Hand-over after the visit to the steel fabricator

They weld tanks, girders and hull sections that are too large to bring to a robot cell. They want the robot to come to the work: a ride-on, self-driven welding vehicle with a six-axis arm and its complete MAG welding set on board. We expect 60 a year.

**Arm**
- Reach 2,032 mm from the waist axis to the wrist centre, and at least 1.5 m past the vehicle's front end.
- Payload 8 kg, centred up to 180 mm beyond the wrist's bending axis and 60 mm off the flange axis.
- Repeats within 0.1 mm while welding.
- Their torches fit a flange with eight M4 on a 67 mm circle, a 42 mm pilot and a 4 mm pin, with the torch cable through the middle.

**Driving**
- 10 km/h with one driver; 10 km a shift with no mains and no exhaust.
- Short ramps of 10 %.
- Turning radius at most 5.3 m, at the outer front tyre.

**Size**
- At most 3.2 m long and 1.8 m wide; apart from the arm, nothing above 1.7 m.
- 70 mm clear of the ground when driving.
- At most 2,000 kg. While it welds, the hall floor takes 1 N/mm² under any support.

**Supplies**
- 380 V three-phase from 63 A sockets, 26.8 kW in all while welding.
- It carries a 40-litre gas cylinder (219 mm across, 1,440 mm tall with its regulator) and a 300 mm wire spool.

**Safety and surroundings**
- It must not drive unless it is free to roll and the driver is seated. The arm must not move unless the vehicle stands firm and the seat is empty.
- Every emergency stop halts everything that moves.
- Grinding dust and spatter all day; it also drives between halls in the rain.

**Design reasoning**

**1. What the brief loads**

I design for 1,880 kg with a driver, or 18.4 kN. A 10 % ramp plus 2 % rolling resistance needs 2.2 kN at the tyres. When welding, the worst case is the arm stretched far out and braking, because it tips the vehicle and bends its nose.

**2. Roll on tyres, weld on jacks**

Tyres suit ramps and sills, but not 0.1 mm. At roughly 200 N/mm, a 500 N shift of wheel load sinks a tyre 2.5 mm. So four hydraulic jacks carry the vehicle while it welds.
- A 50 mm bore at 100 bar gives 1,963 mm² × 10 N/mm² = 19.6 kN. The jacks are rated at 15 kN. If the frame rocks onto two of them, they take 8.7 kN each on average, and the front one more.
- A 200 mm foot puts 19.6 kN / 31,400 mm² = 0.62 N/mm² on the floor.
- The stroke is 150 mm. At the front that is 95 up for driving and 55 down past floor level. The rear jacks hang 15 mm higher, which makes it 110 up and 40 down: the loaded tail sinks 30 mm, and 95 would leave their feet only 65 mm clear. The bulkhead ends at 145 mm, just above their raised collars.

**3. Arm at the nose, ballast at the tail**

An arm in the middle of a 3.2 m vehicle would reach only 2.03 − 1.6 = 0.43 m past the front. With the waist axis 18 mm ahead of the front axle, it reaches 1.67 m past the spatter skirt.

The arm then overhangs the front jacks by 372 mm. I take its estimated 180 kg a full metre ahead of the waist, further out than it can be: 180 × 1.37 + 8 × 2.6 = 267 kg·m. Behind the jacks, the welding source (54.5 × 1.88), the controller (40 × 1.41) and the rear axle with motor and wheels (105.5 × 1.34) alone hold 300 kg·m.

**4. A deep beam with a loose pedestal**

Two 19 mm S355 sides, 300 mm over their outsides, make a box beam from nose to tail. At the stepped nose it is 326 mm deep. Arm weight and the shoulder's peak torque give 4.6 kN·m / 675,000 mm³ = 7 N/mm², so stiffness governs.

The arm needs a flat foot. Facing the welded frame would mean machining a part over 2 m long. Instead a 380 mm square plate is faced to 24 mm, tapped and reamed on its own. It is then bolted down with eight M12 on shims chosen at each corner, so the bolts don't bend it.

**5. Six joints against the payload**

Links of 840 and 1,100 mm, with offsets of 75 and 195 mm, give 75 + 840 + √(1,100² + 195²) = 2,032 mm. Link masses are estimates; at the wrist the load's lever is √(0.18² + 0.06²) = 0.19 m.

| Joint | Needs, N·m | Rated / peak, N·m |
|---|---|---|
| J1 waist | no weight, only acceleration | 380 / 1,100 |
| J2 shoulder | (22×0.42 + 36×0.84 + 17×1.4 + 4×1.96 + 8×2.15) × 9.81 = 866, plus about 20 for the elbow's overhang | 950 / 1,950 |
| J3 elbow | (17×0.56 + 4×1.12 + 8×1.3) × 9.81 = 239, plus the same 20 | 340 / 610 |
| J4 roll | 8×9.81×0.19 = 15 | 58 / 170 |
| J5 bend | 8×9.81×(0.18 + 0.06/3) = 15.7 with the reaction of J6's 3:1 bevel stage, plus about 1 for the head | 16.9 / 50 |
| J6 turn | 8×9.81×0.06 = 5 | 10.5 / 30 |

J1 to J4 use bought, sealed cycloidal reducers with their own main bearings. J5 and J6 use hypoid sets, J6 with a bevel stage behind it, and crossed roller bearings, which leave the flange hollow. A kilogram at the wrist costs J2 almost 20 N·m, so the links beyond the shoulder are aluminium. Base and turret are ductile iron. Every joint's motor has a brake.

**6. Running gear**

- The 4 kW motor and 20:1 axle give 264 N·m rated and 800 peak. The ramp needs 2.2 kN × 0.254 m = 559 N·m, so it is a short-time load. A 25:1 axle would turn the wheels at 627°/s, which gives 10 km/h only on the tyres' free radius (627°/s × 0.254 m = 2.78 m/s), and a loaded tyre rolls on less.
- Ten kilometres take 0.02 × 18.4 kN × 10 km = 1.0 kWh, or about 1.5 kWh with losses. The 48 V, 70 Ah battery holds 3.4 kWh.
- Front wheels turn 24.3° inside and 21.6° outside. With a 1,690 mm wheelbase the outer tyre's edge runs on 4.8 m if the outer wheel leads, and on 5.1 m if the inner one does.
- Steering is by hand through a 14:1 box. Power steering would ease it, but adds a hydraulic circuit that must work while driving.

**7. Where the gas cylinder stands**

On the rear deck it would end at 1,993 mm. It hangs outside the floor's right edge instead, with its foot at 110 mm. Its top is then at 1,550 mm and the cradle clears the ground by 103 mm, before the tyres sink under the load. With the foot 20 mm lower, only about 60 mm would be left once they have sunk.

**8. Either drive or weld**

Limit switches show that all jacks are up. Pressure switches at 5 bar show that the oil in each pushes with 980 N, more than its return spring needs. Relays combine these with the seat switch and free either traction or the arm. Mechanical interlocks would have to link four jacks and a seat.

So that the vehicle can't drive off with its mains cable plugged in, the plug has a holder under the main switch. Only a plug in it closes a switch in series with the rear right jack's upper limit switch, and without that traction stays locked.

All stops act through one two-channel safety relay that cuts arm, jacks and traction. Compressor, water cooler and torch cleaner would run on, so the relay also drops, through the controller's stop board, a contactor that feeds the first two and a valve that then vents the cleaner's air.

**9. Power, cables and hoses**

26.8 kW at 380 V is 41 A, or 51 A at a power factor of 0.8, carried by a 4 × 16 mm² trailing cable through a 63 A switch. It is wound by hand on a hanger at the tail. Motor leads climb through the hollow waist and inside the upper arm, with loops at shoulder and elbow. Welding lead, water and gas hang behind the upper arm. The torch cable, 24 mm thick, runs through the 44 mm bore of J4 and the 38 mm bore of the flange.

**Making 60 a year**

- Frame: S355 plate, laser cut and welded; most threads are cut after welding, so distortion doesn't move them.
- Bodywork: mostly 3 mm S235, laser cut and folded or rolled, so no press tools.
- Seven arm housings: sand cast with draft, and with 3 mm stock on machined seats.
- Axle tube, knuckles and links: sawn bar and tube. Pins, spacers and the forearm tube: turned.
- Four arm covers: moulded PC-ABS in two-part tools without slides, so their screw wells run along the draw.
- Bought: motors, reducers, wrist gears, rear axle, hubs, steering box, jacks, pump, battery, controller and welding set.

**Assembly and service**

1. Weld and paint the frame; shim and bolt the pedestal.
2. Fit axles, steering, jacks and wheels.
3. Fit driver's place, tank, cabinets, controller and source, so the tail is weighted before the arm arrives.
4. Lift the arm's base, with its turret, onto the pedestal's pins; then add upper arm, elbow with forearm, and wrist.
5. Lay cables and hoses; test stops, leaks and tipping.

The battery slides out between pedals and seat. One panel opens the pump and relays, another the cooler and compressor.

**Check against the brief**

- Reach 2,032 mm, and 1.67 m past the front (1.5 asked): met.
- Payload 8 kg: not shown, as the margins rest on estimated masses. To be tested: whether the torch cable's stiffness fits in J5's last 0.2 N·m, and hoses and leads in J2's last 60 N·m. The links must be weighed first; J5 probably needs a stronger motor.
- Repeats within 0.1 mm: to be tested.
- Torch flange: met, eight M4 on 67 mm, 42 mm pilot, 4 mm pin, 38 mm bore. With a torch fitted, the controller limits J5 to 130° from straight.
- 10 km/h: met by calculation. Even on 254 − 28 = 226 mm, with the rear tyres sunk as under clearance below, the wheels give 784°/s × 0.226 m = 3.09 m/s, or 11 km/h.
- 10 km a shift: met by calculation, 1.5 of 3.4 kWh. The 10 % ramp takes 559 of 800 N·m peak; the motor's maker has to say for how long.
- Turning radius: met, 5.1 m at worst, of 5.3.
- Length 2.87 m, or 3.06 m with the arm at rest over the nose, width 1.53 m, height 1.55 m: met (3.2, 1.8 and 1.7 m).
- Clearance of 70 mm: not shown yet. At roughly 200 N/mm the tyres sink 23 mm under 4.6 kN each, which leaves about 103 − 23 = 80 mm under the gas cylinder's cradle. I estimate 60 % of the weight on the rear tyres, 5.5 kN each, which sinks them 28 mm and the tail at the jacks 30 mm, so 110 − 30 = 80 mm is left under the raised rear feet. The front feet hang lowest, at about 95 − 20 = 75 mm, to be measured on the loaded vehicle. If the tyres are softer than I guess, the front jacks must hang higher too.
- Mass: met, 1,780 of 2,000 kg.
- Floor pressure: met, 0.62 of 1 N/mm².
- Supply: met without the charger, up to 51 of 63 A. With the charger at full power the ratings add up to 27.9 kW, so the battery is to be charged between welds. Nothing in the model ensures that yet: the charger's outlet needs a contactor that opens while welding.
- Cylinder and spool carried: met, 219 and 300 mm across.
- Interlocks and stops: built in for jacks, seat, mains plug, arm, traction, compressor, water cooler and the torch cleaner's air, to be tested. Firm standing isn't proven: 4 × 980 N is 3.9 of 17.5 kN, so the tyres may still carry most, and a jack at the end of its stroke closes its pressure switch in the air. Switches for floor contact and free wheels must be added. Whether the wire feeder stops with the arc is to be tested.
- Dust, spatter and rain: to be tested. The vent slots of the screen cabinet and cooler housing are the weak spots, and need filter mats and rain hoods.
- Tipping with the arm braking: to be tested. I estimate that the lightest jack keeps about 2 kN.

Still open: steering at a standstill can take about 200 N at the rim, and the kingpins have no caster to centre the wheels; the buyer has to say whether power steering and caster are needed. At full lock the front tyres pass their mudguards and the raised jack feet by little more than 10 mm; if they touch under load, the lock must be cut. Four moulds are a lot of tooling for 60 sets a year, and have not been costed.

design.py (build123d, millimetres) builds the pieces and their assembly, and ends with product, the parts list, where each made piece names the folder of its shop programs. Its other words: bodies: what moves as one, the first standing still; joins: how the copies of a body hold; joints: a tree, each at 0 in the pose drawn; stops: copies that meet at the end of a range; loops: pins that close a linkage; couples: gears, screws, belts and cables; rolls: how it runs on the floor; cables: drawn only; order: each copy with the way it comes from, and how far; show: about six seconds of the product at work; along: threaded on before the wire is fixed; carries: the load of its use; yearly: how many are made in a year; spec: the ratings, loads, sizes and flows of such a product; drives: what moves each axis; tools: tool points with their payload; tolerances: datums, sizes and fits that matter, by piece. Part 1 of 7:

FILE: design.py
"""Ride-on welding robot: a battery cart on four jacks that carries a six-axis arm of 2,032 mm reach and its MAG set.

x runs to the rear from the front axle, y to the driver's right, z up from the floor."""

import math
from bisect import bisect
from collections import Counter
from functools import cache
from itertools import accumulate
from typing import NamedTuple

from build123d import *


X, Y, Z = Vector(1, 0, 0), Vector(0, 1, 0), Vector(0, 0, 1)
ADD, CUT = Mode.ADD, Mode.SUBTRACT
HERE, OVER = Location(), Rot(180, 0, 0)
SIDES = (-1, 1)  # left, right

# Stock sheet and plate
T3, T6, T13, T16, T19, T25 = 3.04, 6.35, 12.7, 15.88, 19.05, 25.4
DRAFT, STOCK, LEAD_IN = 1.5, 3, 0.5  # of the sand castings: degrees, machining stock, chamfer at seats

# ISO metric screws: pitch, clearance hole, cap head's diameter and key
PITCH = {3: 0.5, 4: 0.7, 5: 0.8, 6: 1, 8: 1.25, 10: 1.5, 12: 1.75, 16: 2}
CLEARANCE = {3: 3.4, 4: 4.5, 5: 5.5, 6: 6.6, 8: 9, 10: 11, 12: 13.5, 16: 17.5}
CAP_HEAD = {3: 5.5, 4: 7, 5: 8.5, 6: 10, 8: 13, 10: 16, 12: 18, 16: 24}
CAP_KEY = {3: 2.5, 4: 3, 5: 4, 6: 5, 8: 6, 10: 8, 12: 10, 16: 14}
BUTTON_HEAD = {3: (5.7, 1.65, 2), 4: (7.6, 2.2, 2.5), 5: (9.5, 2.75, 3), 6: (10.5, 3.3, 4), 8: (14, 4.4, 5)}  # diameter, height, key
HEX_HEAD = {6: (10, 4), 8: (13, 5.3), 10: (16, 6.4), 12: (18, 7.5)}  # across flats, height
CLINCH_NUT = {5: (6.4, 8.7, 2), 6: (8.7, 11, 4)}  # shank and its hole, body, height
THUMB_HEAD = (24, 5)  # DIN 653, M6
CAP, BUTTON, HEX, THUMB = "Cap screw", "Button screw", "Hexagon bolt", "Thumb screw"
STANDARD = {CAP: "ISO4762", BUTTON: "ISO7380", HEX: "ISO4017"}


# ---------------------------------------------------------------- Features

def sin(degrees):
    return math.sin(math.radians(degrees))


def cos(degrees):
    return math.cos(math.radians(degrees))


def polar(radius, degrees, about=(0, 0)):
    return about[0] + radius * cos(degrees), about[1] + radius * sin(degrees)


def facing(origin, normal):
    """A plane through origin that looks along normal."""
    normal = Vector(normal).normalized()
    along = X if abs(normal.X) < 0.9 else Y
    return Plane(origin, x_dir=along - normal * along.dot(normal), z_dir=normal)


def side(y):
    """Sketches in x and z; looks toward -y."""
    return Plane((0, y, 0), x_dir=X, z_dir=-Y)


def across(x):
    """Sketches in y and z; looks toward +x."""
    return Plane((x, 0, 0), x_dir=Y, z_dir=X)


def level(z):
    return Plane.XY.offset(z)


def rect(u0, u1, v0, v1, radius=0):
    return [(u0, v0, radius), (u1, v0, radius), (u1, v1, radius), (u0, v1, radius)]


def centred(width, height, v=0, radius=0):
    return rect(-width / 2, width / 2, v - height / 2, v + height / 2, radius)


def outline(corners):
    """A face through corners (u, v), or (u, v, radius) where they are rounded."""
    points, arcs = [Vector(*c[:2]) for c in corners], []
    for k, corner in enumerate(corners):
        p, radius = points[k], corner[2] if len(corner) > 2 else 0
        a, b = (points[k - 1] - p).normalized(), (points[(k + 1) % len(points)] - p).normalized()
        half = a.get_angle(b) / 2
        back = radius * cos(half) / sin(half)
        arcs.append((p + a * back, p + (a + b).normalized() * (radius / sin(half) - radius), p + b * back) if radius else (p, p, p))
    edges = []
    for arc, following in zip(arcs, arcs[1:] + arcs[:1]):
        if (arc[0] - arc[2]).length > 1e-6:
            edges.append(Edge.make_three_point_arc(*arc))
        if (arc[2] - following[0]).length > 1e-6:
            edges.append(Edge.make_line(arc[2], following[0]))
    face = Face(Wire(edges))
    return face if face.normal_at().Z > 0 else -face


def prism(plane, corners, height, mode=ADD, taper=0):
    """Extrudes an outline from a plane; a negative height goes behind it."""
    face = plane * outline(corners)
    extrude(face if height > 0 else -face, abs(height), dir=plane.z_dir * math.copysign(1, height), taper=taper, mode=mode)


def block(x0, x1, y0, y1, z0, z1, radius=0, mode=ADD):
    """A box between faces, with its upright edges rounded."""
    prism(level(z0), rect(x0, x1, y0, y1, radius), z1 - z0, mode)


def rod(diameter, start, end, mode=ADD):
    start, end = Vector(start), Vector(end)
    add(Solid.make_cylinder(diameter / 2, (end - start).length, facing(start, end - start)), mode=mode)


def turned(profile, plane=Plane.XY, mode=ADD):
    """Revolves a half section (radius, height) about the plane's normal."""
    add(plane * Solid.revolve(Plane.XZ * outline(profile), 360, Axis.Z), mode=mode)


def barrel(profile, plane=Plane.XY, pull=Y):
    """A round body of a pattern whose axis lies in the parting: its ends lean away from it."""
    low, high, reach = min(p[1] for p in profile), max(p[1] for p in profile), max(p[0] for p in profile) + 1
    lean, ridge = reach * sin(1.2), pull.cross(plane.z_dir)
    with BuildPart() as round_body:
        turned([(r, z + (z == high) - (z == low), *rest) for r, z, *rest in profile], plane)
        prism(Plane(plane.origin - ridge * reach, x_dir=pull, z_dir=ridge), [(-reach, low + lean), (0, low), (reach, low + lean), (reach, high - lean), (0, high), (-reach, high - lean)], 2 * reach, Mode.INTERSECT)
    add(round_body.part)


def bore_with_point(diameter, mouth, end, reamed=0):
    """A drilled hole, which ends in the drill's point; reamed is what the reamer takes off it."""
    depth, r = (Vector(end) - Vector(mouth)).length, (diameter - reamed) / 2
    turned([(0, -1), (diameter / 2, -1), (diameter / 2, depth), *[(r, depth)] * bool(reamed), (0, depth + 0.6 * r)], facing(mouth, Vector(end) - Vector(mouth)), CUT)


def blend(sections, mode=ADD, ruled=True):
    """Lofts through (plane, outline) pairs."""
    loft([plane * outline(corners) for plane, corners in sections], ruled=ruled, mode=mode)


def windows(plane, outlines, depth, mode=CUT):
    """Cuts outlines to depth on both sides of a plane."""
    extrude([plane.offset(-depth) * outline(corners) for corners in outlines], 2 * depth, dir=plane.z_dir, mode=mode)


def bores(plane, diameter, centres, depth, mode=CUT):
    """Cuts round holes to depth on both sides of a plane."""
    add([plane * Pos(u, v, -depth) * Solid.make_cylinder(diameter / 2, 2 * depth) for u, v in centres], mode=mode)


def grille(u0, v0, width, height, count, pitch, upright=True):
    """A row of vent slots."""
    steps = [(k * pitch, 0) if upright else (0, k * pitch) for k in range(count)]
    return [rect(u0 + du, u0 + du + width, v0 + dv, v0 + dv + height) for du, dv in steps]


def bend_radius(thickness):
    return thickness if thickness < 6 else 1.5 * thickness


def setback(thickness, angle=90):
    """From the outer corner of a fold to where its flat ends."""
    return (bend_radius(thickness) + thickness) * math.tan(math.radians(abs(angle)) / 2)


def flange(plane, start, end, thickness, leg, angle=90):
    """Folds a leg from the edge start-end of a sheet that lies on plane, with the sheet to the left of that edge.

    A positive angle folds toward the plane's normal. leg is a length, or the corners that follow the edge's two ends (along the edge, out from the bend)."""
    a, b = plane.from_local_coords(start), plane.from_local_coords(end)
    along, width, radius = (b - a).normalized(), (b - a).length, bend_radius(thickness)
    hinge = Axis(a + plane.z_dir * (thickness + radius if angle > 0 else -radius), along)
    edge = Plane(a, x_dir=along, z_dir=along.cross(plane.z_dir)) * outline(rect(0, width, 0, thickness))
    add(Solid.revolve(edge, abs(angle), hinge if angle < 0 else Axis(hinge.position, -along)))
    flat = Plane(a, x_dir=along, z_dir=plane.z_dir) * outline([(0, 0), (width, 0), *[(u, -v, *r) for u, v, *r in (leg if isinstance(leg, list) else [(width, leg), (0, leg)])]])
    add(Solid.extrude(flat, plane.z_dir * thickness).rotate(hinge, -angle))


def strip(plane, path, thickness, width):
    """A strip folded along path, with its metal to the left of the path and its width along the plane's normal."""
    points, radius = [Vector(*p) for p in path], bend_radius(thickness)
    ways = [(b - a).normalized() for a, b in zip(points, points[1:])]
    near, far = [], []
    for p, before, after in zip(points, ways[:1] + ways, ways + ways[-1:]):
        turn, left = before.cross(after).Z, Z.cross(before + after).normalized()
        q = p + left * (thickness / left.dot(Z.cross(after)))
        radii = (0, 0) if abs(turn) < 1e-9 else (radius + thickness, radius) if turn > 0 else (radius, radius + thickness)
        near.append((p.X, p.Y, radii[0]))
        far.append((q.X, q.Y, radii[1]))
    prism(plane, near + far[::-1], width)


class Seat(NamedTuple):
    """A machined face or bore of a casting: all within diameter of the spots, from the plane up to height, less a boss of diameter keep."""
    plane: Plane
    diameter: float
    height: float
    spots: tuple = ((0, 0),)
    keep: float = 0
    mouth: float = 0  # height of the rim that gets a lead-in
    bored: bool = False  # finished by a boring head, to H7


def machine(seats, mode=CUT):
    for seat in seats:
        r, (u0, v0), (u1, v1) = seat.diameter / 2, seat.spots[0], seat.spots[-1]
        if len(seat.spots) > 1:
            prism(seat.plane, rect(u0 - r, u1 + r, v0 - r, v1 + r, r), seat.height, mode)
            continue
        rim = [(r, seat.mouth - LEAD_IN), (r + LEAD_IN, seat.mouth), (r + LEAD_IN, seat.height)] if seat.mouth else [(r, seat.height)]
        turned([(seat.keep / 2, 0), (r, 0), *rim, (seat.keep / 2, seat.height)], seat.plane, mode)


# ---------------------------------------------------------------- Screws
# All go in with medium thread lock, and those into the oil tank with thread sealant; neither is listed as a join

class Screws(NamedTuple):
    """A pattern of like screws. Each seat lies under a head, with z out of the work; grip is what the screw clamps."""
    piece: str
    d: float
    length: float
    grip: float
    seats: list
    names: list


PATTERNS, SCREW_COUNT = [], Counter()


def screws(kind, d, length, grip, seats):
    piece = f"{kind} M{d}x{length}"
    PATTERNS.append(Screws(piece, d, length, grip, seats, [f"{piece}-{SCREW_COUNT[piece] + k + 1}" for k in range(len(seats))]))
    SCREW_COUNT[piece] += len(seats)
    return PATTERNS[-1]


def spots(plane, centres, frame=HERE):
    """Seats on a plane, for screws that go in against its normal."""
    return [frame * plane.location * Pos(u, v) for u, v in centres]


def circle(diameter, angles):
    return [polar(diameter / 2, angle) for angle in angles]


def grid(us, vs):
    return [(u, v) for u in us for v in vs]


def behind(frame, z, centres):
    """Seats at height z of a frame, for screws that go in along its z."""
    return [frame * Pos(u, v, z) * OVER for u, v in centres]


def drilled(pattern, frame, profile):
    tool = Solid.revolve(Plane.XZ * outline(profile), 360, Axis.Z)
    add([tool.moved(frame.inverse() * seat) for seat in pattern.seats], mode=CUT)


def clear(pattern, frame=HERE, sunk=0):
    """Clearance holes in a piece that stands at frame; sunk is the height of a counterbore or spot face above the seat."""
    r, head, end = CLEARANCE[pattern.d] / 2, CAP_HEAD[pattern.d] / 2 + 0.75, -pattern.grip - 0.5
    drilled(pattern, frame, [(0, end), (r, end), *([(r, 0), (head, 0), (head, sunk), (0, sunk)] if sunk else [(r, 1), (0, 1)])])


def thread_depth(pattern):
    return pattern.length + 2 * PITCH[pattern.d]


def tap(pattern, frame=HERE, through=0):
    """Tapped holes in a piece that stands at frame: blind, or through so much metal."""
    r, core, top = pattern.d / 2, (pattern.d - PITCH[pattern.d]) / 2, 1 - pattern.grip
    end, floor = -thread_depth(pattern), -thread_depth(pattern) - 2 * PITCH[pattern.d]
    blind = [(r, end), (core, end), (core, floor), (0, floor - 0.6 * core)]
    drilled(pattern, frame, [(0, top), (r, top), *([(r, top - through - 2), (0, top - through - 2)] if through else blind)])


def clinch(pattern, frame=HERE):
    """Holes for self-clinching nuts, in a sheet that is too thin to tap."""
    drilled(pattern, frame, rect(0, CLINCH_NUT[pattern.d][0] / 2, -pattern.grip - T3 - 1, 1 - pattern.grip))


def threads(frame, *patterns, pick=slice(None)):
    """The tapped holes of a bought unit that stands at frame."""
    point = lambda seat, depth: [round(v, 3) for v in (frame.inverse() * seat * Pos(0, 0, -depth)).position]
    return [{"male": False, "d": p.d, "pitch": PITCH[p.d], "from": point(seat, p.grip), "to": point(seat, thread_depth(p))} for p in patterns for seat in p.seats[pick]]


@cache
def make_screw(piece):
    kind, size = piece.split(" M")
    d, length = map(int, size.split("x"))
    tip = min(0.6, 0.12 * d)
    with BuildPart() as screw:
        turned([(0, -length), (d / 2 - tip, -length), (d / 2, tip - length), (d / 2, 0), (0, 0)])
        if kind == HEX:
            prism(Plane.XY, circle(HEX_HEAD[d][0] / cos(30), range(0, 360, 60)), HEX_HEAD[d][1])
        elif kind == THUMB:
            turned([(0, 0), (THUMB_HEAD[0] / 2, 0), (THUMB_HEAD[0] / 2, THUMB_HEAD[1], 1), (0, THUMB_HEAD[1])])
        else:
            head, height, key = (CAP_HEAD[d], d, CAP_KEY[d]) if kind == CAP else BUTTON_HEAD[d]
            crown = [(head / 2, 0.9 * d), (head / 2 - 0.1 * d, d)] if kind == CAP else [(head / 2, 0.15 * height), (0.43 * head, 0.6 * height), (0.62 * key, height)]
            turned([(0, 0), (head / 2, 0), *crown, (0, height)])
            prism(level(height), circle(key / cos(30), range(0, 360, 60)), -0.55 * height, CUT)
    return screw.part


@cache
def make_clinch_nut(d):
    shank, body, height = CLINCH_NUT[d]
    with BuildPart() as nut:
        turned([(d / 2, -0.9), (shank / 2, -0.9), (shank / 2, 0), (body / 2, 0), (body / 2, height), (d / 2, height)])
    return nut.part


def fitted(piece):
    """All copies of one screw."""
    return [make_screw(piece).moved(seat) for pattern in PATTERNS if pattern.piece == piece for seat in pattern.seats]


# ---------------------------------------------------------------- Dowels

class Dowels(NamedTuple):
    """Like pins across a joint. Each seat lies in the joint's face, with z toward the piece that slips over the pin."""
    piece: str
    d: float
    length: float
    seats: list
    names: list


PINS, PIN_FIT, PIN_SLOT, REAMED = [], 0.02, 1, 0.3  # a slot is PIN_SLOT longer than its pin at each end


def dowels(d, length, seats):
    piece = f"Dowel pin {d}x{length}"
    before = sum(len(pins.seats) for pins in PINS if pins.piece == piece)
    PINS.append(Dowels(piece, d, length, seats, [f"{piece}-{before + k + 1}" for k in range(len(seats))]))
    return PINS[-1]


def ream(pins, frame=HERE, tight=False, through=False):
    """Reamed holes in a piece that stands at frame: tight ones keep their pins, the others slip over them."""
    size, depth = pins.d + (-PIN_FIT if tight else PIN_FIT), pins.length / 2 + 1
    for seat in pins.seats:
        plane = Plane(frame.inverse() * seat)
        if through:
            bores(plane, size, [(0, 0)], depth + 1)
        else:
            bore_with_point(size, plane.origin, plane.offset(-depth if tight else depth).origin, reamed=size - pins.d + REAMED)


@cache
def make_dowel(d, length):
    tip = d / 10
    with BuildPart() as pin:
        turned([(0, 0), (d / 2 - tip / 2, 0), (d / 2, tip), (d / 2, length - tip), (d / 2 - tip / 2, length), (0, length)])
    return pin.part


def pinned(piece):
    """All copies of one dowel."""
    return [make_dowel(pins.d, pins.length).moved(seat * Pos(0, 0, -pins.length / 2)) for pins in PINS if pins.piece == piece for seat in pins.seats]


# ---------------------------------------------------------------- Flowing bodies

def section(x, y0, y1, z0, z1, n, mid, slope, only):
    """The outline across X at x: y0 to y1 wide at height mid, z0 to z1 high. n: 2 an ellipse, 3 full, 6 nearly square; (above, below) if they differ. Both halves lean in from mid by slope, the draft."""
    y, half, edges = (y0 + y1) / 2, (y1 - y0) / 2, []
    for high, power in zip((z1 - mid, z0 - mid), n if isinstance(n, tuple) else (n, n)):
        if abs(high) < 1e-6:
            edges.append(Edge.make_line((x, y1, mid), (x, y0, mid)))
            continue
        lean = min(slope * abs(high), 0.6 * half)
        turns = [k * math.pi / 400 for k in range(401)]
        rise = [abs(math.sin(t)) ** (2 / power) if 0 < k < 400 else 0 for k, t in enumerate(turns)]
        fine = [Vector(x, y + (half - lean * r) * math.copysign(abs(math.cos(t)) ** (2 / power), math.cos(t)), mid + high * r) for t, r in zip(turns, rise)]
        run = [0, *accumulate((b - a).length for a, b in zip(fine, fine[1:]))]
        spots = [(bisect(run, s := run[-1] * k / 12) - 1, s) for k in range(1, 12)]
        points = [fine[0], *(fine[i] + (fine[i + 1] - fine[i]) * ((s - run[i]) / (run[i + 1] - run[i])) for i, s in spots), fine[-1]]
        ways = [Vector(0, -lean, way * high).normalized() * (run[-1] / 12) for way in (1, -1)]
        edges.append(Edge.make_spline(points, ways, parameters=list(range(13)), scale=False))
    return Wire([edges[only < 0], Edge.make_line((x, y0, mid), (x, y1, mid))] if only else edges)


def rounded(s, depth, how):
    """Rows that close the end s over depth: a "dome", a barrel about "y" or "z" (which narrows at its tip, for draft), or "flat" with an edge of that radius."""
    x, y0, y1, z0, z1, n, mid = s
    y, out = (y0 + y1) / 2, []
    for f in (0.12, 0.2, 0.3, 0.4, 0.5, 0.6, 0.7, 0.8, 0.87, 0.93, 0.97, 0.99, 1):
        fy, fz = {"dome": (f, f), "y": (1, f), "z": (f, 1 - (1 - f) ** 4 * 1.3), "flat": (1, 1)}[how]
        edge = abs(depth) * (1 - f) * (how == "flat")
        out.append((x + depth * (1 - math.sqrt(1 - f * f)), y + (y0 - y) * fy + edge, y + (y1 - y) * fy - edge, mid + (z0 - mid) * fz + edge, mid + (z1 - mid) * fz - edge, n, mid))
    return out


def even(rows):
    """Rows at even steps, on curves that pass through the given ones and never overshoot them: a loft through uneven sections bulges."""
    flat = [(*r[:5], *(r[5] if isinstance(r[5], tuple) else (r[5], r[5])), r[6]) for r in rows]
    steps = [math.hypot(b[0] - a[0], max(abs(v - u) for u, v in zip(a[1:5], b[1:5]))) for a, b in zip(flat, flat[1:])]
    rates = [[(v - u) / h for u, v in zip(a, b)] for a, b, h in zip(flat, flat[1:], steps)]
    slopes = [rates[0], *([2 * p * q / (p + q) if p * q > 0 else 0 for p, q in zip(a, b)] for a, b in zip(rates, rates[1:])), rates[-1]]
    out, count = [], min(max(round(sum(steps) / 15), 20), 40)
    for i in range(count):
        s, k = i * sum(steps) / (count - 1), 0
        while k < len(steps) - 1 and s > steps[k]:
            s, k = s - steps[k], k + 1
        t, h = s / steps[k], steps[k]
        r = [(1 + 2 * t) * (1 - t) ** 2 * a + t * (1 - t) ** 2 * h * p + t * t * (3 - 2 * t) * b + t * t * (t - 1) * h * q for a, b, p, q in zip(flat[k], flat[k + 1], slopes[k], slopes[k + 1])]
        out.append((*r[:5], (r[5], r[6]), r[7]))
    return out


def laid(rows, wall, start, end, past):
    rows = [(*r[:5], r[5] if len(r) > 5 else 2.5, r[6] if len(r) > 6 else (r[3] + r[4]) / 2) for r in rows]
    if wall:
        slope = lambda k, i: (rows[min(k + 1, len(rows) - 1)][i] - rows[max(k - 1, 0)][i]) / (rows[min(k + 1, len(rows) - 1)][0] - rows[max(k - 1, 0)][0])
        rows = [(r[0], *(r[i] + wall * math.hypot(1, slope(k, i)) * (1 if i % 2 else -1) for i in range(1, 5)), *r[5:]) for k, r in enumerate(rows)]
    for way, how in ((1, start), (-1, end)):
        first, rest = (rows[0], rows[1:]) if way > 0 else (rows[-1], rows[-2::-1])
        first = (first[0] + way * (wall if how else -past * bool(wall)), *first[1:])
        rows = ((rounded(first, way * max(how[0] - wall, 1), how[1]) if how else [first]) + rest)[::way]
    return even(rows)


def sculpt(rows, wall=0.0, start=None, end=None, half=0, past=1.0, draft=1.5, at=Plane.XY):
    """A smooth solid along X through rows (x, y0, y1, z0, z1, n, mid); n and mid may be left off; mid = z0 (a flat bottom) is for solid bodies with square or dome ends only.
    start, end: (depth, "dome", "y", "z" or "flat") closes that end inside the first or last x, round or with an edge radius, and the next row lies further in than depth; None cuts it square and leaves it open.
    With wall: the room inside, which runs past an open end. half: 1 or -1 gives only what lies above or below mid; a room then reaches 1 past it, so that a half shell is the one less the other. at: where X, Y and Z lie."""
    rows = [(*r[:6], r[6] - half * bool(wall)) for r in laid(rows, wall, start, end, past)]
    near = [(rows[max(k - 1, 0)], rows[min(k + 1, len(rows) - 1)]) for k in range(len(rows))]
    steep = [min(math.hypot(1, max(abs(b[1] - a[1]), abs(b[2] - a[2])) / (b[0] - a[0])), 4) for a, b in near]
    return Solid.make_loft([at * section(*r, math.tan(math.radians(draft)) * s, half) for r, s in zip(rows, steep)])


# ================================================================ The arm

J1_X, MOUNT_Z, J2_AHEAD, J2_HEIGHT, UPPER_ARM, FOREARM_OFFSET, FOREARM, FLANGE_OUT = -18, 780, 75, 450, 840, 195, 1100, 75
LEAN, TORCH_LEAN = 54, 7  # upper arm and torch, back from upright
J2 = Vector(J1_X - J2_AHEAD, 0, MOUNT_Z + J2_HEIGHT)
J3 = J2 + Vector(sin(LEAN), 0, cos(LEAN)) * UPPER_ARM
J5 = J3 + Vector(-FOREARM, 0, FOREARM_OFFSET)
TORCH_WAY = Vector(sin(TORCH_LEAN), 0, -cos(TORCH_LEAN))
BASE, ELBOW, WRIST = Pos(J1_X, 0, MOUNT_Z), Pos(J3), Pos(J5)
UPPER = Plane(J2, x_dir=J3 - J2, z_dir=Y).location
HEAD = Plane(J5, x_dir=Y.cross(TORCH_WAY), z_dir=TORCH_WAY).location


class Servo(NamedTuple):
    square: float
    length: float
    plate: float
    pilot: float
    circle: float
    screw: float
    shaft: float
    stub: float


class Reducer(NamedTuple):
    outside: float
    length: float  # to the output face
    carrier: float
    chamber: float  # height of the input stage
    bore: float
    spigot: float
    case_circle: float
    bolt_circle: float
    offset: float  # of the input
    pinion: float


# Motors and reducers
SERVO_130, SERVO_80 = Servo(130, 183, 12, 110, 145, 8, 22, 50), Servo(80, 150, 8, 70, 90, 5, 19, 35)
SERVO_60, SERVO_40 = Servo(60, 100, 6, 50, 70, 4, 14, 27), Servo(40, 105, 5, 30, 46, 3, 8, 25)
REDUCER_1, REDUCER_2 = Reducer(226, 65, 180, 38, 46, 100, 206, 140, 66, 28), Reducer(186, 65, 144, 30, 0, 70, 168, 108, 0, 36)
REDUCER_3, REDUCER_4 = Reducer(132, 60, 98, 28, 0, 46, 118, 72, 0, 30), Reducer(144, 76, 112, 44, 44, 64, 132, 88, 48, 20)
BACK_PLATE, SPIGOT_HEIGHT, PILOT_HEIGHT, OUTPUT_PROUD, RUN, PRESS, BUSH_PRESS, BOND = 8, 4, 2.5, 4, 0.05, 0.01, 0.04, 0.03
CENTRE_TUBE, ACCESS, SEALING_CAP, GREASE_WAY = 2, {6: 12, 10: 19, 12: 19}, 4, 15  # wall; holes for the carrier screws, by thread, and their caps; hole over a grease plug
RATIO = {"J1": 141, "J2": 141, "J3": 126, "J4": 57, "J5": 55, "J6": 30}
BEVEL_RATIO, END_SOCKET = 3, 8
EIGHT, CORNERS = [22.5 + 45 * k for k in range(8)], (45, 135, 225, 315)

# Base: sections (y, front at the foot, front at the shoulder, rear, top), and heights
FOOT, FOOT_HEIGHT, FOOT_BOLTS, BASE_WALL = 343, 22, 300, 11
BASE_SECTIONS = [(-160, -85, -92, 116, 199), (-82, -198, -221, 184, 205), (0, -201, -224, 187, 208), (82, -198, -221, 184, 205), (135, -120, -130, 127, 201)]
DECK_UNDER, DECK_TOP, NECK, NECK_FOOT, NECK_TOP = 186, 215, 252, 242, 290
BULGE, BULGE_FACE, BULGE_OUT, BULGE_WINDOW = (-40, 172), 140, 240, 110
CELLS_AT, PANEL_X, PANEL_Z = (56, 116), 180, 120
PLUG_FLANGE, PLUG_HOLES, PLUG_CUT, PLUG_HOOD, PLUG_LEVERS = (93, 43), (83, 32), (65, 35), (73, 43), 57  # bulkhead housing of size 10B; the last is its width over the locking levers
PLUG_PITCH, PANEL_HALF = 66, (68, 60)
PLUG_Z = (PANEL_Z + PLUG_PITCH / 2, PANEL_Z - PLUG_PITCH / 2)  # motors and brakes, encoders
STOP_X, STOP_HALF, STOP_SHOULDER, STOP_TOP = (128.5, 128.5 + T19), 30, 282, 310
FOOT_HOLES = grid(*[(-FOOT_BOLTS / 2, FOOT_BOLTS / 2)] * 2)

# Turret
TURRET_FOOT, TURRET_RIM, TURRET_TOP = DECK_TOP + REDUCER_1.length, 206, 314
CUP, CUP_Y, CUP_WEB = 216, (-6, 110), (45, 60)
TURRET_NECK = [(CUP_Y[0], -100, -162, -28.2), (0, -101, -163, -28), (40, -92, -158, -29), (70, -74, -150, -30)]  # y, front at the foot, front at the cup, rear
TURRET_SLING_HOLES = [(-70, 329), (-44, 329)]
SPOOL_LUG = rect(0, 88, 410, 490, 12)
J2_COVER, J2_COVER_Y = [(-101, -112, 14), (45, -112, 20), (96, -70, 20), (96, 78, 24), (-75, 78, 30), (-101, 45, 30)], -152

# Upper arm: rows (along, front, rear, inner, outer, fullness, parting)
ARM_PARTING = 150
ARM_ROWS = [(u, v0, v1, y0, y1, (2.8, 6), ARM_PARTING) for u, v0, v1, y0, y1 in [
    (-98, -98, 98, 129, 213), (10, -97, 98, 129, 216), (120, -58, 100, 131, 228), (260, -8, 112, 134, 237), (410, 14, 130, 135, 238),
    (560, 12, 126, 133, 236), (720, -30, 94, 120, 213), (830, -65, 67, 106, 182), (906, -66, 66, 105, 178)]]
ARM_ROOM = [(u, v0, v1, y0, y1, (2.8, 6), y0 + 14) for u, v0, v1, y0, y1 in [
    (-87, -87, 87, 162, 204), (10, -87, 88, 162, 206), (70, -66, 88, 161, 211), (130, -43, 90, 142, 219), (260, 2, 102, 143, 228), (410, 23, 121, 144, 229),
    (560, 21, 117, 142, 227), (720, -19, 84, 130, 203), (830, -55, 57, 130, 173), (896, -56, 56, 130, 169)]]
ARM_PORTS = [(190, 40, 56), (695, 42, 56), (758, 14, 34)]  # core holes in the inner face: along, across, diameter
ARM_CLIP_HOLES = [(150, 56), (330, 40), (600, 88), (752, 52)]  # for the ties of the hose bundle

# Elbow housing, about J3
BARREL, BARREL_Y, BARREL_WEB = 152, (-4, 82), (25, 40)
CASE_REAR, CASE_FRONT, CASE_WEB, FLANK_Y, SHELF_Z = -109, -250, (-126, -140), -85, 93
CASE_SECTIONS = [(CASE_REAR, 109, 95), (-158, 109, 95), (-215, 93, 90), (CASE_FRONT - STOCK, 85, 86)]  # x, height above the axis, width to the right
ELBOW_NECK = [(-244, 170), (-240, 60, 30), (-209, 25, 30), (-46, -58), (0, 0), (45, 40), (45, SHELF_Z + STOCK, 8), (CASE_REAR + 5, SHELF_Z + STOCK), (CASE_REAR + 5, 170)]
ELBOW_FLANK = [(-247, 200), (-245, 52, 30), (-209, 16, 30), (-110, -36, 12), (-92, -20, 12), (-96, 40, 20), (CASE_REAR + 4, 72), (CASE_REAR + 4, 200)]
ELBOW_POCKET = [(-222, 95, 14), (-218, 62, 14), (-195, 40, 14), (-112, 2, 8), (-119, 70, 12), (-150, 95, 14)]
ELBOW_TIE_HOLES = [(-204, 80), (-130, 28), (-56, 80), (-88, -16)]
J3_COVER, J3_COVER_Y = [(-86, 48, 8), (-84, -10, 14), (-45, -80, 14), (77, -80, 22), (77, 48, 18)], -136
J4_COVER = [(-244, 182, 8), (-242, 66, 10), (-196, 20, 10), (-130, 14, 8), (-100, 34), (-100, 200), (-182, 200, 10)]
J4_COVER_Y, J4_MOTOR_X, BELT_ANGLE, BELT_CENTRES, PULLEY_PITCH, BELT_X = -189, -138, 211, 97.5, 38.2, (-121.5, -112.5)
J4_INPUT = polar(REDUCER_4.offset, BELT_ANGLE, (0, FOREARM_OFFSET))
J4_PLATE_X, BELT_TAKE_UP = J4_MOTOR_X + T6, 2
J4_MOTOR = polar(REDUCER_4.offset + BELT_CENTRES, BELT_ANGLE, (0, FOREARM_OFFSET))

# Forearm and wrist, about J5
ROOT, ROOT_LENGTH, SEAL_4 = 130, 48, (130, 150, 10)
TUBE, TUBE_BORE, TUBE_ROOT, TUBE_END, TUBE_SPIGOT, SPIGOT_LENGTH = 114.3, 82.55, 836, 455, 102, 35
NOSE, NOSE_BORE, MOUTH_X, POD_X = 117, 96, 252, 142
POD_SECTIONS = [(POD_X - STOCK, 22, 124, 54), (290, 22, 124, 55), (390, 20, 104, 50), (444, 20, 62, 26)]  # x, inner, outer, half height
POD_HOLES = [(170, 25, 7), (186, 8, 9)]  # in its inner face, for clips of the torch cable: x, z, diameter
POD_ROOM = [(66, -45, 5), (115, -45, 5), (116, 0), (115, 45, 5), (66, 45, 5), (65, 0)]
WRIST_BARREL, WRIST_Y, WRIST_LIP, WRIST_FLANGE_X = 104, (58, 111), 66, 118
BEARING_5, BEARING_6 = (38, 86, 11, 47, 76), (42, 98, 12, 54, 88)  # bore, outside, width, inner and outer bolt circle
PINION_AT = {"J5": (89, -21), "J6": (92, 21)}  # y, z
# The cross shaft runs in two bearings 7002 A, back to back: 30 N m at J6 puts 1.6 kN on the near one, whose static rating is 3.4 kN
CROSS_BEARING, CROSS_BEARING_Y, CROSS_WAY, HEAD_SPIGOT = (15, 32, 9), (39, 64), 25, 8
CROSS_SEAT, CROSS_END, CROSS_SHOULDER = CROSS_BEARING[1], CROSS_BEARING_Y[1] + CROSS_BEARING[2], 21
WHEEL_SHIM, BEVEL_HUB = 1, 64  # ground to suit under the J5 wheel and the bevel wheel; with the shim rings at both ends of the cross shaft they set the backlash of all three meshes
PINION_BEARING, PINION_BEARING_Z, PINION_WAY, SHIM = (12, 28, 8), (30, 88), 22, 0.5  # bearings 7001 A, and how far they lie from the motor's face
HYPOID, HYPOID_PINION, HYPOID_FACE = (31, 41), 10, 5.3  # radii of the wheels' teeth, the pinions' diameter, from a pinion's axis to its wheel
SEAL_6, COLLAR_TOP = (45, 52, 4), -18
PINION_SHOULDER, PINION_WAY_END = PINION_BEARING_Z[1] + PINION_BEARING[2] + SHIM, 26
PINION_SEAL, SEAL_LAND, SLEEVE_RING, RING_GROOVE = (12, 22, 7), 11.94, (25, 1.5), (25.6, 10, 12)  # lip seal and O-ring between the grease and each wrist motor; the groove's root, start and end
PINION_SEAL_Z = PINION_BEARING_Z[0] - SHIM - 0.5 - PINION_SEAL[2]
CABLE_HOLE, TORCH_CABLE_HOLE = 64, 50  # they take grommets
HEAD_RING, HEAD_FACE, HEAD_SEAT, HEAD_BOSS, CABLE_BORE, FLANGE = 112, 66, 48, 56, 40, 78
TOOL_PILOT, TOOL_PILOT_DEPTH = 42, 4

# Where the units stand: z runs from the motor toward the output
AT_REDUCER_1 = BASE * Pos(0, 0, DECK_TOP) * Rot(0, 0, 180)
AT_REDUCER_2 = facing(J2 + Y * CUP_WEB[1], Y).location
AT_REDUCER_3 = facing(J3 + Y * BARREL_WEB[1], Y).location
AT_REDUCER_4 = Plane(J3 + Vector(CASE_WEB[1], 0, FOREARM_OFFSET), x_dir=(0, cos(BELT_ANGLE), sin(BELT_ANGLE)), z_dir=-X).location
AT_MOTOR = {
    "J1": AT_REDUCER_1 * Pos(REDUCER_1.offset, 0, 0),
    "J2": facing(J2 + Y * CUP_WEB[0], Y).location,
    "J3": facing(J3 + Y * BARREL_WEB[0], Y).location,
    "J4": ELBOW * facing((J4_MOTOR_X, *J4_MOTOR), X).location,
    **{axis: WRIST * facing((POD_X, *spot), -X).location for axis, spot in PINION_AT.items()}}
SERVO = {"J1": SERVO_80, "J2": SERVO_130, "J3": SERVO_80, "J4": SERVO_60, "J5": SERVO_40, "J6": SERVO_40}
AT_ROOT = AT_REDUCER_4 * Pos(0, 0, REDUCER_4.length)
AT_TUBE = AT_ROOT * Pos(0, 0, ROOT_LENGTH)
AT_BEARING_5 = WRIST * facing((0, WRIST_LIP, 0), Y).location
AT_BEARING_6 = HEAD * Pos(0, 0, HEAD_SEAT)
AT_FLANGE = AT_BEARING_6 * Pos(0, 0, BEARING_6[2])
FLANGE_THICK = FLANGE_OUT - HEAD_SEAT - BEARING_6[2]


def case_screws(reducer, frame, d, length, web, angles):
    return screws(CAP, d, length, web, behind(frame, -web, circle(reducer.case_circle, angles)))


def carrier_screws(reducer, frame, d, length):
    seat = reducer.chamber + d + 1
    return screws(CAP, d, length, reducer.length - seat, behind(frame, seat, circle(reducer.bolt_circle, EIGHT)))


def motor_screws(axis, length):
    servo = SERVO[axis]
    return screws(CAP, servo.screw, length, servo.plate, behind(AT_MOTOR[axis], -servo.plate, circle(servo.circle, CORNERS)))


FOOT_SCREWS = screws(CAP, 16, 40, FOOT_HEIGHT - 2, spots(level(FOOT_HEIGHT - 2), FOOT_HOLES, BASE))
CASE_1 = case_screws(REDUCER_1, AT_REDUCER_1, 8, 45, DECK_TOP - DECK_UNDER, range(45, 316, 27))
CASE_2 = case_screws(REDUCER_2, AT_REDUCER_2, 8, 30, CUP_WEB[1] - CUP_WEB[0], [q + a for q in range(0, 360, 90) for a in (-28, -9, 9, 28)])
CASE_3 = case_screws(REDUCER_3, AT_REDUCER_3, 6, 25, BARREL_WEB[1] - BARREL_WEB[0], range(0, 360, 30))
CASE_4 = case_screws(REDUCER_4, AT_REDUCER_4, 6, 25, CASE_WEB[0] - CASE_WEB[1], range(45, 316, 45))
CARRIER_1, CARRIER_2 = carrier_screws(REDUCER_1, AT_REDUCER_1, 10, 35), carrier_screws(REDUCER_2, AT_REDUCER_2, 12, 45)
CARRIER_3, CARRIER_4 = carrier_screws(REDUCER_3, AT_REDUCER_3, 10, 40), carrier_screws(REDUCER_4, AT_REDUCER_4, 6, 40)
MOTOR_SCREWS = {axis: motor_screws(axis, length) for axis, length in (("J1", 16), ("J2", 25), ("J3", 16), ("J4", 12), ("J5", 12), ("J6", 12))}
STOP_SCREWS = screws(CAP, 8, 55, STOP_SHOULDER - NECK_FOOT, spots(level(STOP_SHOULDER), grid((sum(STOP_X) / 2,), (-21, 21)), BASE))
COVER_WALL = 3
BULGE_SCREWS = screws(CAP, 5, 12, COVER_WALL, spots(facing((BULGE[0], BULGE_FACE + COVER_WALL, BULGE[1]), Y), circle(186, CORNERS), BASE))
CELL_SCREWS = screws(BUTTON, 4, 12, 4, spots(side(BASE_SECTIONS[0][0] - 4), [(CELLS_AT[0] + u, CELLS_AT[1]) for u in (-38, 38)], BASE))
PANEL_SCREWS = screws(BUTTON, 5, 16, T6, spots(across(PANEL_X + T6), grid((-58, 58), (PANEL_Z - 48, PANEL_Z + 48)), BASE))
J2_COVER_SCREWS = screws(CAP, 5, 12, COVER_WALL, spots(side(CUP_Y[0] - COVER_WALL), [polar(100.5, a, (-J2_AHEAD, J2_HEIGHT)) for a in (90, 215, 325)], BASE))
J3_COVER_SCREWS = screws(CAP, 4, 12, COVER_WALL, spots(side(BARREL_Y[0] - COVER_WALL), circle(143, (90, 255, 325)), ELBOW))
J4_COVER_SCREWS = screws(CAP, 5, 12, COVER_WALL, spots(side(FLANK_Y - COVER_WALL), [(-192, 163), (-160, 30)], ELBOW))
J4_PLATE_SCREWS = screws(CAP, 5, 16, T6, behind(AT_MOTOR["J4"], 0, [(-10, 38), (10, -38)]))
BELT_COVER_SCREWS = screws(BUTTON, 5, 12, T3, spots(across(CASE_REAR + T3), [polar(r, a, (0, FOREARM_OFFSET)) for r, a in ((87, 0), (92, 60), (92, 120), (90, 246), (88, 305), (179, BELT_ANGLE))], ELBOW))
TUBE_SCREWS = screws(CAP, 6, 35, 21, behind(AT_TUBE, -21, circle(99, range(0, 360, 45))))
NOSE_SCREWS = screws(BUTTON, 6, 16, (NOSE - TUBE_SPIGOT) / 2, [WRIST * facing((TUBE_END - SPIGOT_LENGTH / 2, *polar(NOSE / 2, a)), (0, *polar(1, a))).location for a in (75, 130, 180, 230, 285)])
POD_SCREWS = screws(CAP, 6, 35, POD_X - WRIST_FLANGE_X, spots(facing((WRIST_FLANGE_X, 0, 0), -X), grid((33, 49), (-38, 38)), WRIST))
OUTER_5 = screws(CAP, 4, 12, 6.5, spots(level(6.5), circle(BEARING_5[4], EIGHT), AT_BEARING_5))
INNER_5 = screws(CAP, 4, 25, BEARING_5[2] + WHEEL_SHIM + 2.5, spots(level(BEARING_5[2] + WHEEL_SHIM + 2.5), circle(BEARING_5[3], EIGHT), AT_BEARING_5))
CROSS_SCREW = screws(BUTTON, 5, 12, 3, spots(facing((0, 105, 0), Y), [(0, 0)], WRIST))
WRIST_COVER_SCREWS = screws(BUTTON, 4, 12, T3, spots(facing((0, WRIST_Y[1] + T3, 0), Y), circle(95, range(0, 360, 60)), WRIST))
OUTER_6 = screws(CAP, 4, 12, 6, spots(level(6), circle(BEARING_6[4], EIGHT), AT_BEARING_6))
INNER_6 = screws(CAP, 4, 25, 18 + WHEEL_SHIM, spots(level(18), circle(BEARING_6[3], EIGHT), AT_BEARING_6))
TORCH_SCREWS = screws(CAP, 4, 16, 8, spots(level(FLANGE_OUT + 8), circle(67, range(0, 360, 45)), HEAD))
WRIST_PLUGS = screws(BUTTON, 6, 6, 0, spots(facing((0, WRIST_Y[1] + T3, 0), Y), circle(56, (90, 270)), WRIST))  # grease inlet and outlet


def grease_plugs(reducer, frame, height, ways):
    """Seal bolts that close a reducer's grease inlet and outlet; a nipple takes the place of one for a refill"""
    middle = (frame * Pos(0, 0, height)).position
    return screws(BUTTON, 8, 10, 0, [facing(middle + Vector(way).normalized() * (reducer.outside / 2 - 2), way).location for way in ways])


def output_pin(reducer, frame, d, length, radius):
    """The spigot centres the link, so its pin only clocks it, in a radial slot of the reducer's output."""
    return dowels(d, length, behind(frame, reducer.length, [(radius, 0)]))


GREASE = {"J1": grease_plugs(REDUCER_1, AT_REDUCER_1, 33, (-X - Y, X - Y)), "J2": grease_plugs(REDUCER_2, AT_REDUCER_2, 20, (X - Z, Z - X)),
          "J3": grease_plugs(REDUCER_3, AT_REDUCER_3, 22, (X * cos(15) - Z * sin(15), X * cos(105) - Z * sin(105))), "J4": grease_plugs(REDUCER_4, AT_REDUCER_4, 30, (Y, Z))}

# Every joint from the pedestal to the tool is pinned, so the axes are mastered in a fixture between the foot and the flange's pilot and pin hole
OUTPUT_PINS = {"J1": output_pin(REDUCER_1, AT_REDUCER_1, 8, 16, REDUCER_1.bolt_circle / 2), "J2": output_pin(REDUCER_2, AT_REDUCER_2, 8, 16, REDUCER_2.bolt_circle / 2),
               "J3": output_pin(REDUCER_3, AT_REDUCER_3, 8, 16, REDUCER_3.bolt_circle / 2), "J4": output_pin(REDUCER_4, AT_REDUCER_4, 4, 10, 38)}
FOOT_PIN_X = 90  # the left pin locates the foot; the right one only clocks it, in a slot
FOOT_PINS = dowels(12, 24, spots(Plane.XY, [(FOOT_PIN_X, s * FOOT_BOLTS / 2) for s in SIDES], BASE))
NOSE_PINS = dowels(8, 16, [WRIST * facing((TUBE_END - SPIGOT_LENGTH / 2, *polar(TUBE_SPIGOT / 2 - 1, a)), (0, *polar(1, a))).location for a in (102, 258)])
POD_PINS = dowels(8, 16, spots(facing((POD_X, 0, 0), -X), grid((41,), (-22, 22)), WRIST))
TOOL_PIN = dowels(4, 10, spots(level(FLANGE_OUT), circle(70, (15,)), HEAD))

# Feeder on its shelf, and the spool
SHELF, FEEDER_X, FEEDER_Y, FEEDER_HEIGHT, LID_HEIGHT = (-100, 272, -62, 70), (55, 262), (-40, 62), 174, 156
AT_FEEDER = ELBOW * Pos(sum(FEEDER_X) / 2, 0, SHELF_Z + T3)
WIRE_Z, ROLL, ROLL_X, ROLL_Y = FOREARM_OFFSET - SHELF_Z - T3, 40, 31, 12
FEED_PINION_Z = WIRE_Z - ROLL / 2 - 18
SHELF_SCREWS = screws(CAP, 8, 20, T3, spots(level(SHELF_Z + T3), grid((-70, 22), (14, 44)), ELBOW))
STIFFENER_SCREWS = screws(BUTTON, 6, 10, T3, spots(side(SHELF[2]), grid((70, 152, 253), (SHELF_Z - 16,)) + grid((-40, 8), (SHELF_Z - 22,)), ELBOW))
FEEDER_SCREWS = screws(BUTTON, 6, 12, T3, behind(AT_FEEDER, -T3, grid((-82, 0, 88), (-25, 48))))
SPOOL, SPOOL_WIDTH, SPOOL_BORE, SPOOL_ARM_X, SPOOL_ARM_Y = 300, 100, 52, 104, -176
SPOOL_AXIS, GUIDE_AT, GUIDE_ANGLE = (140, 479), (380, 592), 40
AT_SPOOL = BASE * facing((SPOOL_AXIS[0], SPOOL_ARM_Y - T6, SPOOL_AXIS[1]), -Y).location
AT_GUIDE = BASE * facing((GUIDE_AT[0], SPOOL_ARM_Y - 72, GUIDE_AT[1]), (cos(GUIDE_ANGLE), 0, sin(GUIDE_ANGLE))).location
SPOOL_ARM_SCREWS = screws(CAP, 8, 20, T6, spots(side(CUP_Y[0] - T6), grid((58,), (428, 450, 472)), BASE))
SPINDLE_SCREWS = screws(CAP, 8, 20, T6, behind(AT_SPOOL, -T6, [(12, -24), (12, 24), (34, 0)]))
GUIDE_SCREWS = screws(BUTTON, 5, 12, T6, behind(AT_GUIDE, 0, [(0, -17), (0, 17)]))


# ---------------------------------------------------------------- Bought drive units

def rotor_sizes(servo):
    """Diameter of the magnets, and where they begin and end."""
    return round(0.56 * servo.square), -round(0.58 * servo.length), -servo.plate - 4


def keyed(diameter, z0, z1, mode=ADD):
    """A shaft end with its parallel key, or the bore for one."""
    rod(diameter, (0, 0, z0), (0, 0, z1), mode)
    key = round(0.3 * diameter)
    block(0, diameter / 2 + 0.3 * key, -key / 2, key / 2, z0 + (mode == ADD) * 3, z1, mode=mode)


def servo_section(servo):
    half, cut = servo.square / 2, servo.circle / 2 - CAP_HEAD[servo.screw] / 2 - 1
    flat = cut / cos(45) - half
    return [(half, -flat), (half, flat), (flat, half), (-flat, half), (-half, flat), (-half, -flat), (-flat, -half), (flat, -half)]


@cache
def make_stator(servo):
    magnets, start, end = rotor_sizes(servo)
    half = servo.square / 2
    with BuildPart() as part:
        block(-half, half, -half, half, -servo.plate, 0, servo.square / 8)
        prism(level(-servo.plate), servo_section(servo), start - 4 + servo.plate)
        rod(servo.pilot - RUN, (0, 0, 0), (0, 0, PILOT_HEIGHT))
        rod(magnets + 1, (0, 0, start - 1), (0, 0, end + RUN), CUT)
        rod(servo.shaft + 2 * RUN, (0, 0, -servo.length), (0, 0, 3), CUT)
        bores(Plane.XY, CLEARANCE[servo.screw], circle(servo.circle, CORNERS), servo.plate)
    return part.part


@cache
def make_rotor(servo):
    magnets, start, end = rotor_sizes(servo)
    with BuildPart() as part:
        rod(magnets, (0, 0, start), (0, 0, end))
        rod(servo.shaft, (0, 0, 8 - servo.length), (0, 0, 4))
        keyed(servo.shaft, 4, servo.stub)
    return part.part


@cache
def make_brake(servo):
    start, end = -round(0.84 * servo.length), rotor_sizes(servo)[1] - 4
    with BuildPart() as part:
        prism(level(start), servo_section(servo), end - start)
        rod(servo.shaft + 2 * RUN, (0, 0, start), (0, 0, end), CUT)
    return part.part


@cache
def make_encoder(servo):
    r, end = 0.42 * servo.square, -round(0.84 * servo.length)
    with BuildPart() as part:
        turned([(0, -servo.length), (r, -servo.length, 3), (r, end), (servo.shaft / 2 + 1, end), (servo.shaft / 2 + 1, 6 - servo.length), (0, 6 - servo.length)])
        if servo is SERVO_40:
            block(-7, 7, -5, 5, -servo.length - END_SOCKET, -servo.length, 2)  # keyed socket, in line: the pod has no room beside the motors
        else:
            block(-r / 2, r / 2, r - 4, servo.square / 2, 2 - servo.length, end - 2)  # keyed socket
    return part.part


def reducer_case(reducer, frame, case, carrier, servo, plugs):
    """A closed grease bath: the lip seals at input, output and centre tube belong to the unit, and are not drawn"""
    r, inner, top = reducer.outside / 2 - RUN / 2, reducer.carrier / 2, reducer.length - OUTPUT_PROUD
    core = reducer.bore / 2 + CENTRE_TUBE + RUN if reducer.bore else 0
    with BuildPart() as part:
        turned([(core, 0), (r - 1, 0), (r, 1), (r, top), (inner, top), (inner, top - 5), (inner + 4, top - 5), (inner + 4, reducer.chamber + 5),
                (inner, reducer.chamber + 5), (inner, BACK_PLATE), (core, BACK_PLATE)])
        if servo is SERVO["J1"] and reducer.offset:
            block(reducer.offset - 40, reducer.offset + 42, -40, 40, 0, 14, 10)
            rod(2 * (reducer.offset - reducer.pinion / 2) + 1, (0, 0, BACK_PLATE), (0, 0, 15), CUT)
            rod(2 * core, (0, 0, 0), (0, 0, 15), CUT)
            rod(servo.pilot, (reducer.offset, 0, 0), (reducer.offset, 0, 3), CUT)
            tap(MOTOR_SCREWS["J1"], frame)
        rod(reducer.pinion + 2 * RUN, (reducer.offset, 0, 0), (reducer.offset, 0, reducer.chamber), CUT)
        bores(Plane.XY, ACCESS[carrier.d], circle(reducer.bolt_circle, EIGHT), 15)
        tap(case, frame)
        grease_ways(plugs, frame)
        tap(plugs, frame, through=r - inner)
    return part.part


def grease_ways(plugs, frame):
    """Holes that reach the grease plugs."""
    drilled(plugs, frame, rect(0, GREASE_WAY / 2, 0, 42))


@cache
def make_sealing_cap(diameter):
    """A steel cup in rubber, as it is before fitting."""
    r = diameter / 2 + 0.1
    with BuildPart() as part:
        turned([(0, 0), (r, 0), (r, SEALING_CAP - 0.5), (r - 0.4, SEALING_CAP), (r - 1.2, SEALING_CAP), (r - 1.2, 1.2), (0, 1.2)])
    return part.part


def reducer_output(reducer, frame, carrier, pin):
    r, top, core = reducer.carrier / 2 - RUN, reducer.length - OUTPUT_PROUD, reducer.bore / 2
    wheel, spigot = (reducer.offset - reducer.pinion / 2 - 0.5 if reducer.offset else reducer.pinion / 2 + 12), reducer.spigot / 2 - RUN / 2
    with BuildPart() as part:
        turned([(core, 16), (wheel, 16), (wheel, reducer.chamber), (r, reducer.chamber), (r, reducer.chamber + 5 + RUN), (r + 4, reducer.chamber + 5 + RUN), (r + 4, top - 5 - RUN),
                (r, top - 5 - RUN), (r, reducer.length), (spigot, reducer.length), (spigot, reducer.length + SPIGOT_HEIGHT - 1), (spigot - 1, reducer.length + SPIGOT_HEIGHT), (core, reducer.length + SPIGOT_HEIGHT)])
        if not reducer.offset:
            rod(reducer.pinion + 2 * RUN, (0, 0, 0), (0, 0, 40 + RUN), CUT)
        if reducer.bore:
            turned(rect(core, core + CENTRE_TUBE, 1, 16))  # parts the cables from the grease
        clear(carrier, frame, sunk=carrier.d + 1)
        slot = (pin.d + PIN_FIT) / 2
        windows(Plane(frame.inverse() * pin.seats[0]), [rect(-slot - PIN_SLOT, slot + PIN_SLOT, -slot, slot, slot)], pin.length / 2 + 1)
    return part.part


def reducer_input(reducer, servo, gap):
    """The input gear, about its own axis; gap lies between the motor's face and the reducer's back."""
    with BuildPart() as part:
        rod(reducer.pinion, (0, 0, 4), (0, 0, reducer.chamber - RUN if reducer.offset else 40))
        if servo:
            keyed(servo.shaft + BOND, 0, servo.stub - gap + 1, CUT)
        else:
            keyed(SERVO_60.shaft, CASE_WEB[1] - BELT_X[1] - 1.5, 4)
    return part.part


def make_pulley(flange=3):
    """24 teeth of 5 mm pitch; the teeth are drawn at their tips"""
    r, width = PULLEY_PITCH / 2 - 0.57, BELT_X[1] - BELT_X[0]
    with BuildPart() as part:
        rod(2 * r, (0, 0, -1.5), (0, 0, width + 1.5))
        for z in (-1.5, width + 0.5) if flange else ():
            rod(2 * (r + flange), (0, 0, z), (0, 0, z + 1))
        keyed(SERVO_60.shaft + BOND, -2, width + 2, CUT)
    return part.part

def make_belt():
    r = PULLEY_PITCH / 2 - 0.57
    with BuildPart() as part:
        for radius, mode in ((r + 1.8, ADD), (r, CUT)):
            prism(Plane.XY, rect(-radius, BELT_CENTRES + radius, -radius, radius, radius), BELT_X[1] - BELT_X[0], mode)
    return part.part


def make_seal(bore, outside, width):
    """A rotary lip seal, as it is before fitting: the case over size, the lip under."""
    r, case, wall = bore / 2, outside / 2 + 0.1, min(1.5, (outside - bore) / 8)
    with BuildPart() as part:
        turned([(case, 0), (case, width), (r + wall, width), (r - 0.25, width / 3), (r + wall, width / 4), (r + 1.7 * wall, width - 1.3 * wall), (case - wall, width - 1.3 * wall), (case - wall, 0)])
    return part.part


@cache
def make_o_ring(bore, cord):
    with BuildPart() as part:
        Torus((bore + cord) / 2, cord / 2)
    return part.part


@cache
def make_ring(bore, outside, width):
    """A ring of a ball bearing, a spacer or a washer."""
    with BuildPart() as part:
        turned(rect(bore / 2, outside / 2, 0, width))
    return part.part


def crossed_roller(sizes, frame, pattern, inner):
    """One ring of a bolted crossed roller bearing; the rollers are drawn as the ridge of the inner ring"""
    bore, outside, width, inner_circle, outer_circle = sizes
    r = (inner_circle + outer_circle) / 4 + (-RUN if inner else RUN) / 2 - 1
    edge, low = (bore / 2, 0) if inner else (outside / 2 - RUN / 2, 0)
    with BuildPart() as part:
        turned([(edge, low), (r - inner * 0.5, low), (r, width / 2 - 2), (r + 2, width / 2), (r, width / 2 + 2), (r - inner * 0.5, width), (edge, width)])
        clear(pattern, frame, sunk=0 if inner else width)
    return part.part


def make_j5_gear():
    """Hypoid wheel, on a shim on the inner ring of the J5 bearing; its nose reaches into the head's spigot, and caps the cross shaft's outer bearing over a shim ring."""
    ring = WRIST_LIP + BEARING_5[2]
    face, tip, web = PINION_AT["J5"][0] - HYPOID_FACE - ring, CROSS_END + SHIM + RUN - ring, INNER_5.grip - BEARING_5[2]
    (inner, outer), bore, nose, pilot, step = HYPOID, CROSS_SEAT / 2 - 3, CROSS_SEAT / 2 - 0.25, BEARING_5[0] / 2 - RUN / 2, HEAD_SPIGOT + 0.7 - BEARING_5[2]
    with BuildPart() as part:
        turned([(bore, tip), (nose, tip), (nose, step), (pilot, step), (pilot, WHEEL_SHIM), (outer, WHEEL_SHIM), (outer, face), (inner, face), (inner, web), (bore, web)])
        clear(INNER_5, AT_BEARING_5 * Pos(0, 0, BEARING_5[2]))
    return part.part


def make_j6_gear():
    """Hypoid wheel on the cross shaft; z runs along J5 from the wrist centre."""
    face, hub, (inner, outer) = PINION_AT["J6"][0] + HYPOID_FACE, CROSS_END + SHIM, HYPOID
    with BuildPart() as part:
        turned([(0, hub), (CROSS_SHOULDER / 2, hub), (CROSS_SHOULDER / 2, face + 3), (inner, face + 3), (inner, face), (outer, face), (outer, 105), (0, 105)])
        keyed(12, hub, 102, CUT)
        rod(CROSS_BEARING[0], (0, 0, hub), (0, 0, hub + 3), CUT)
        rod(CLEARANCE[5], (0, 0, 100), (0, 0, 106), CUT)
    return part.part
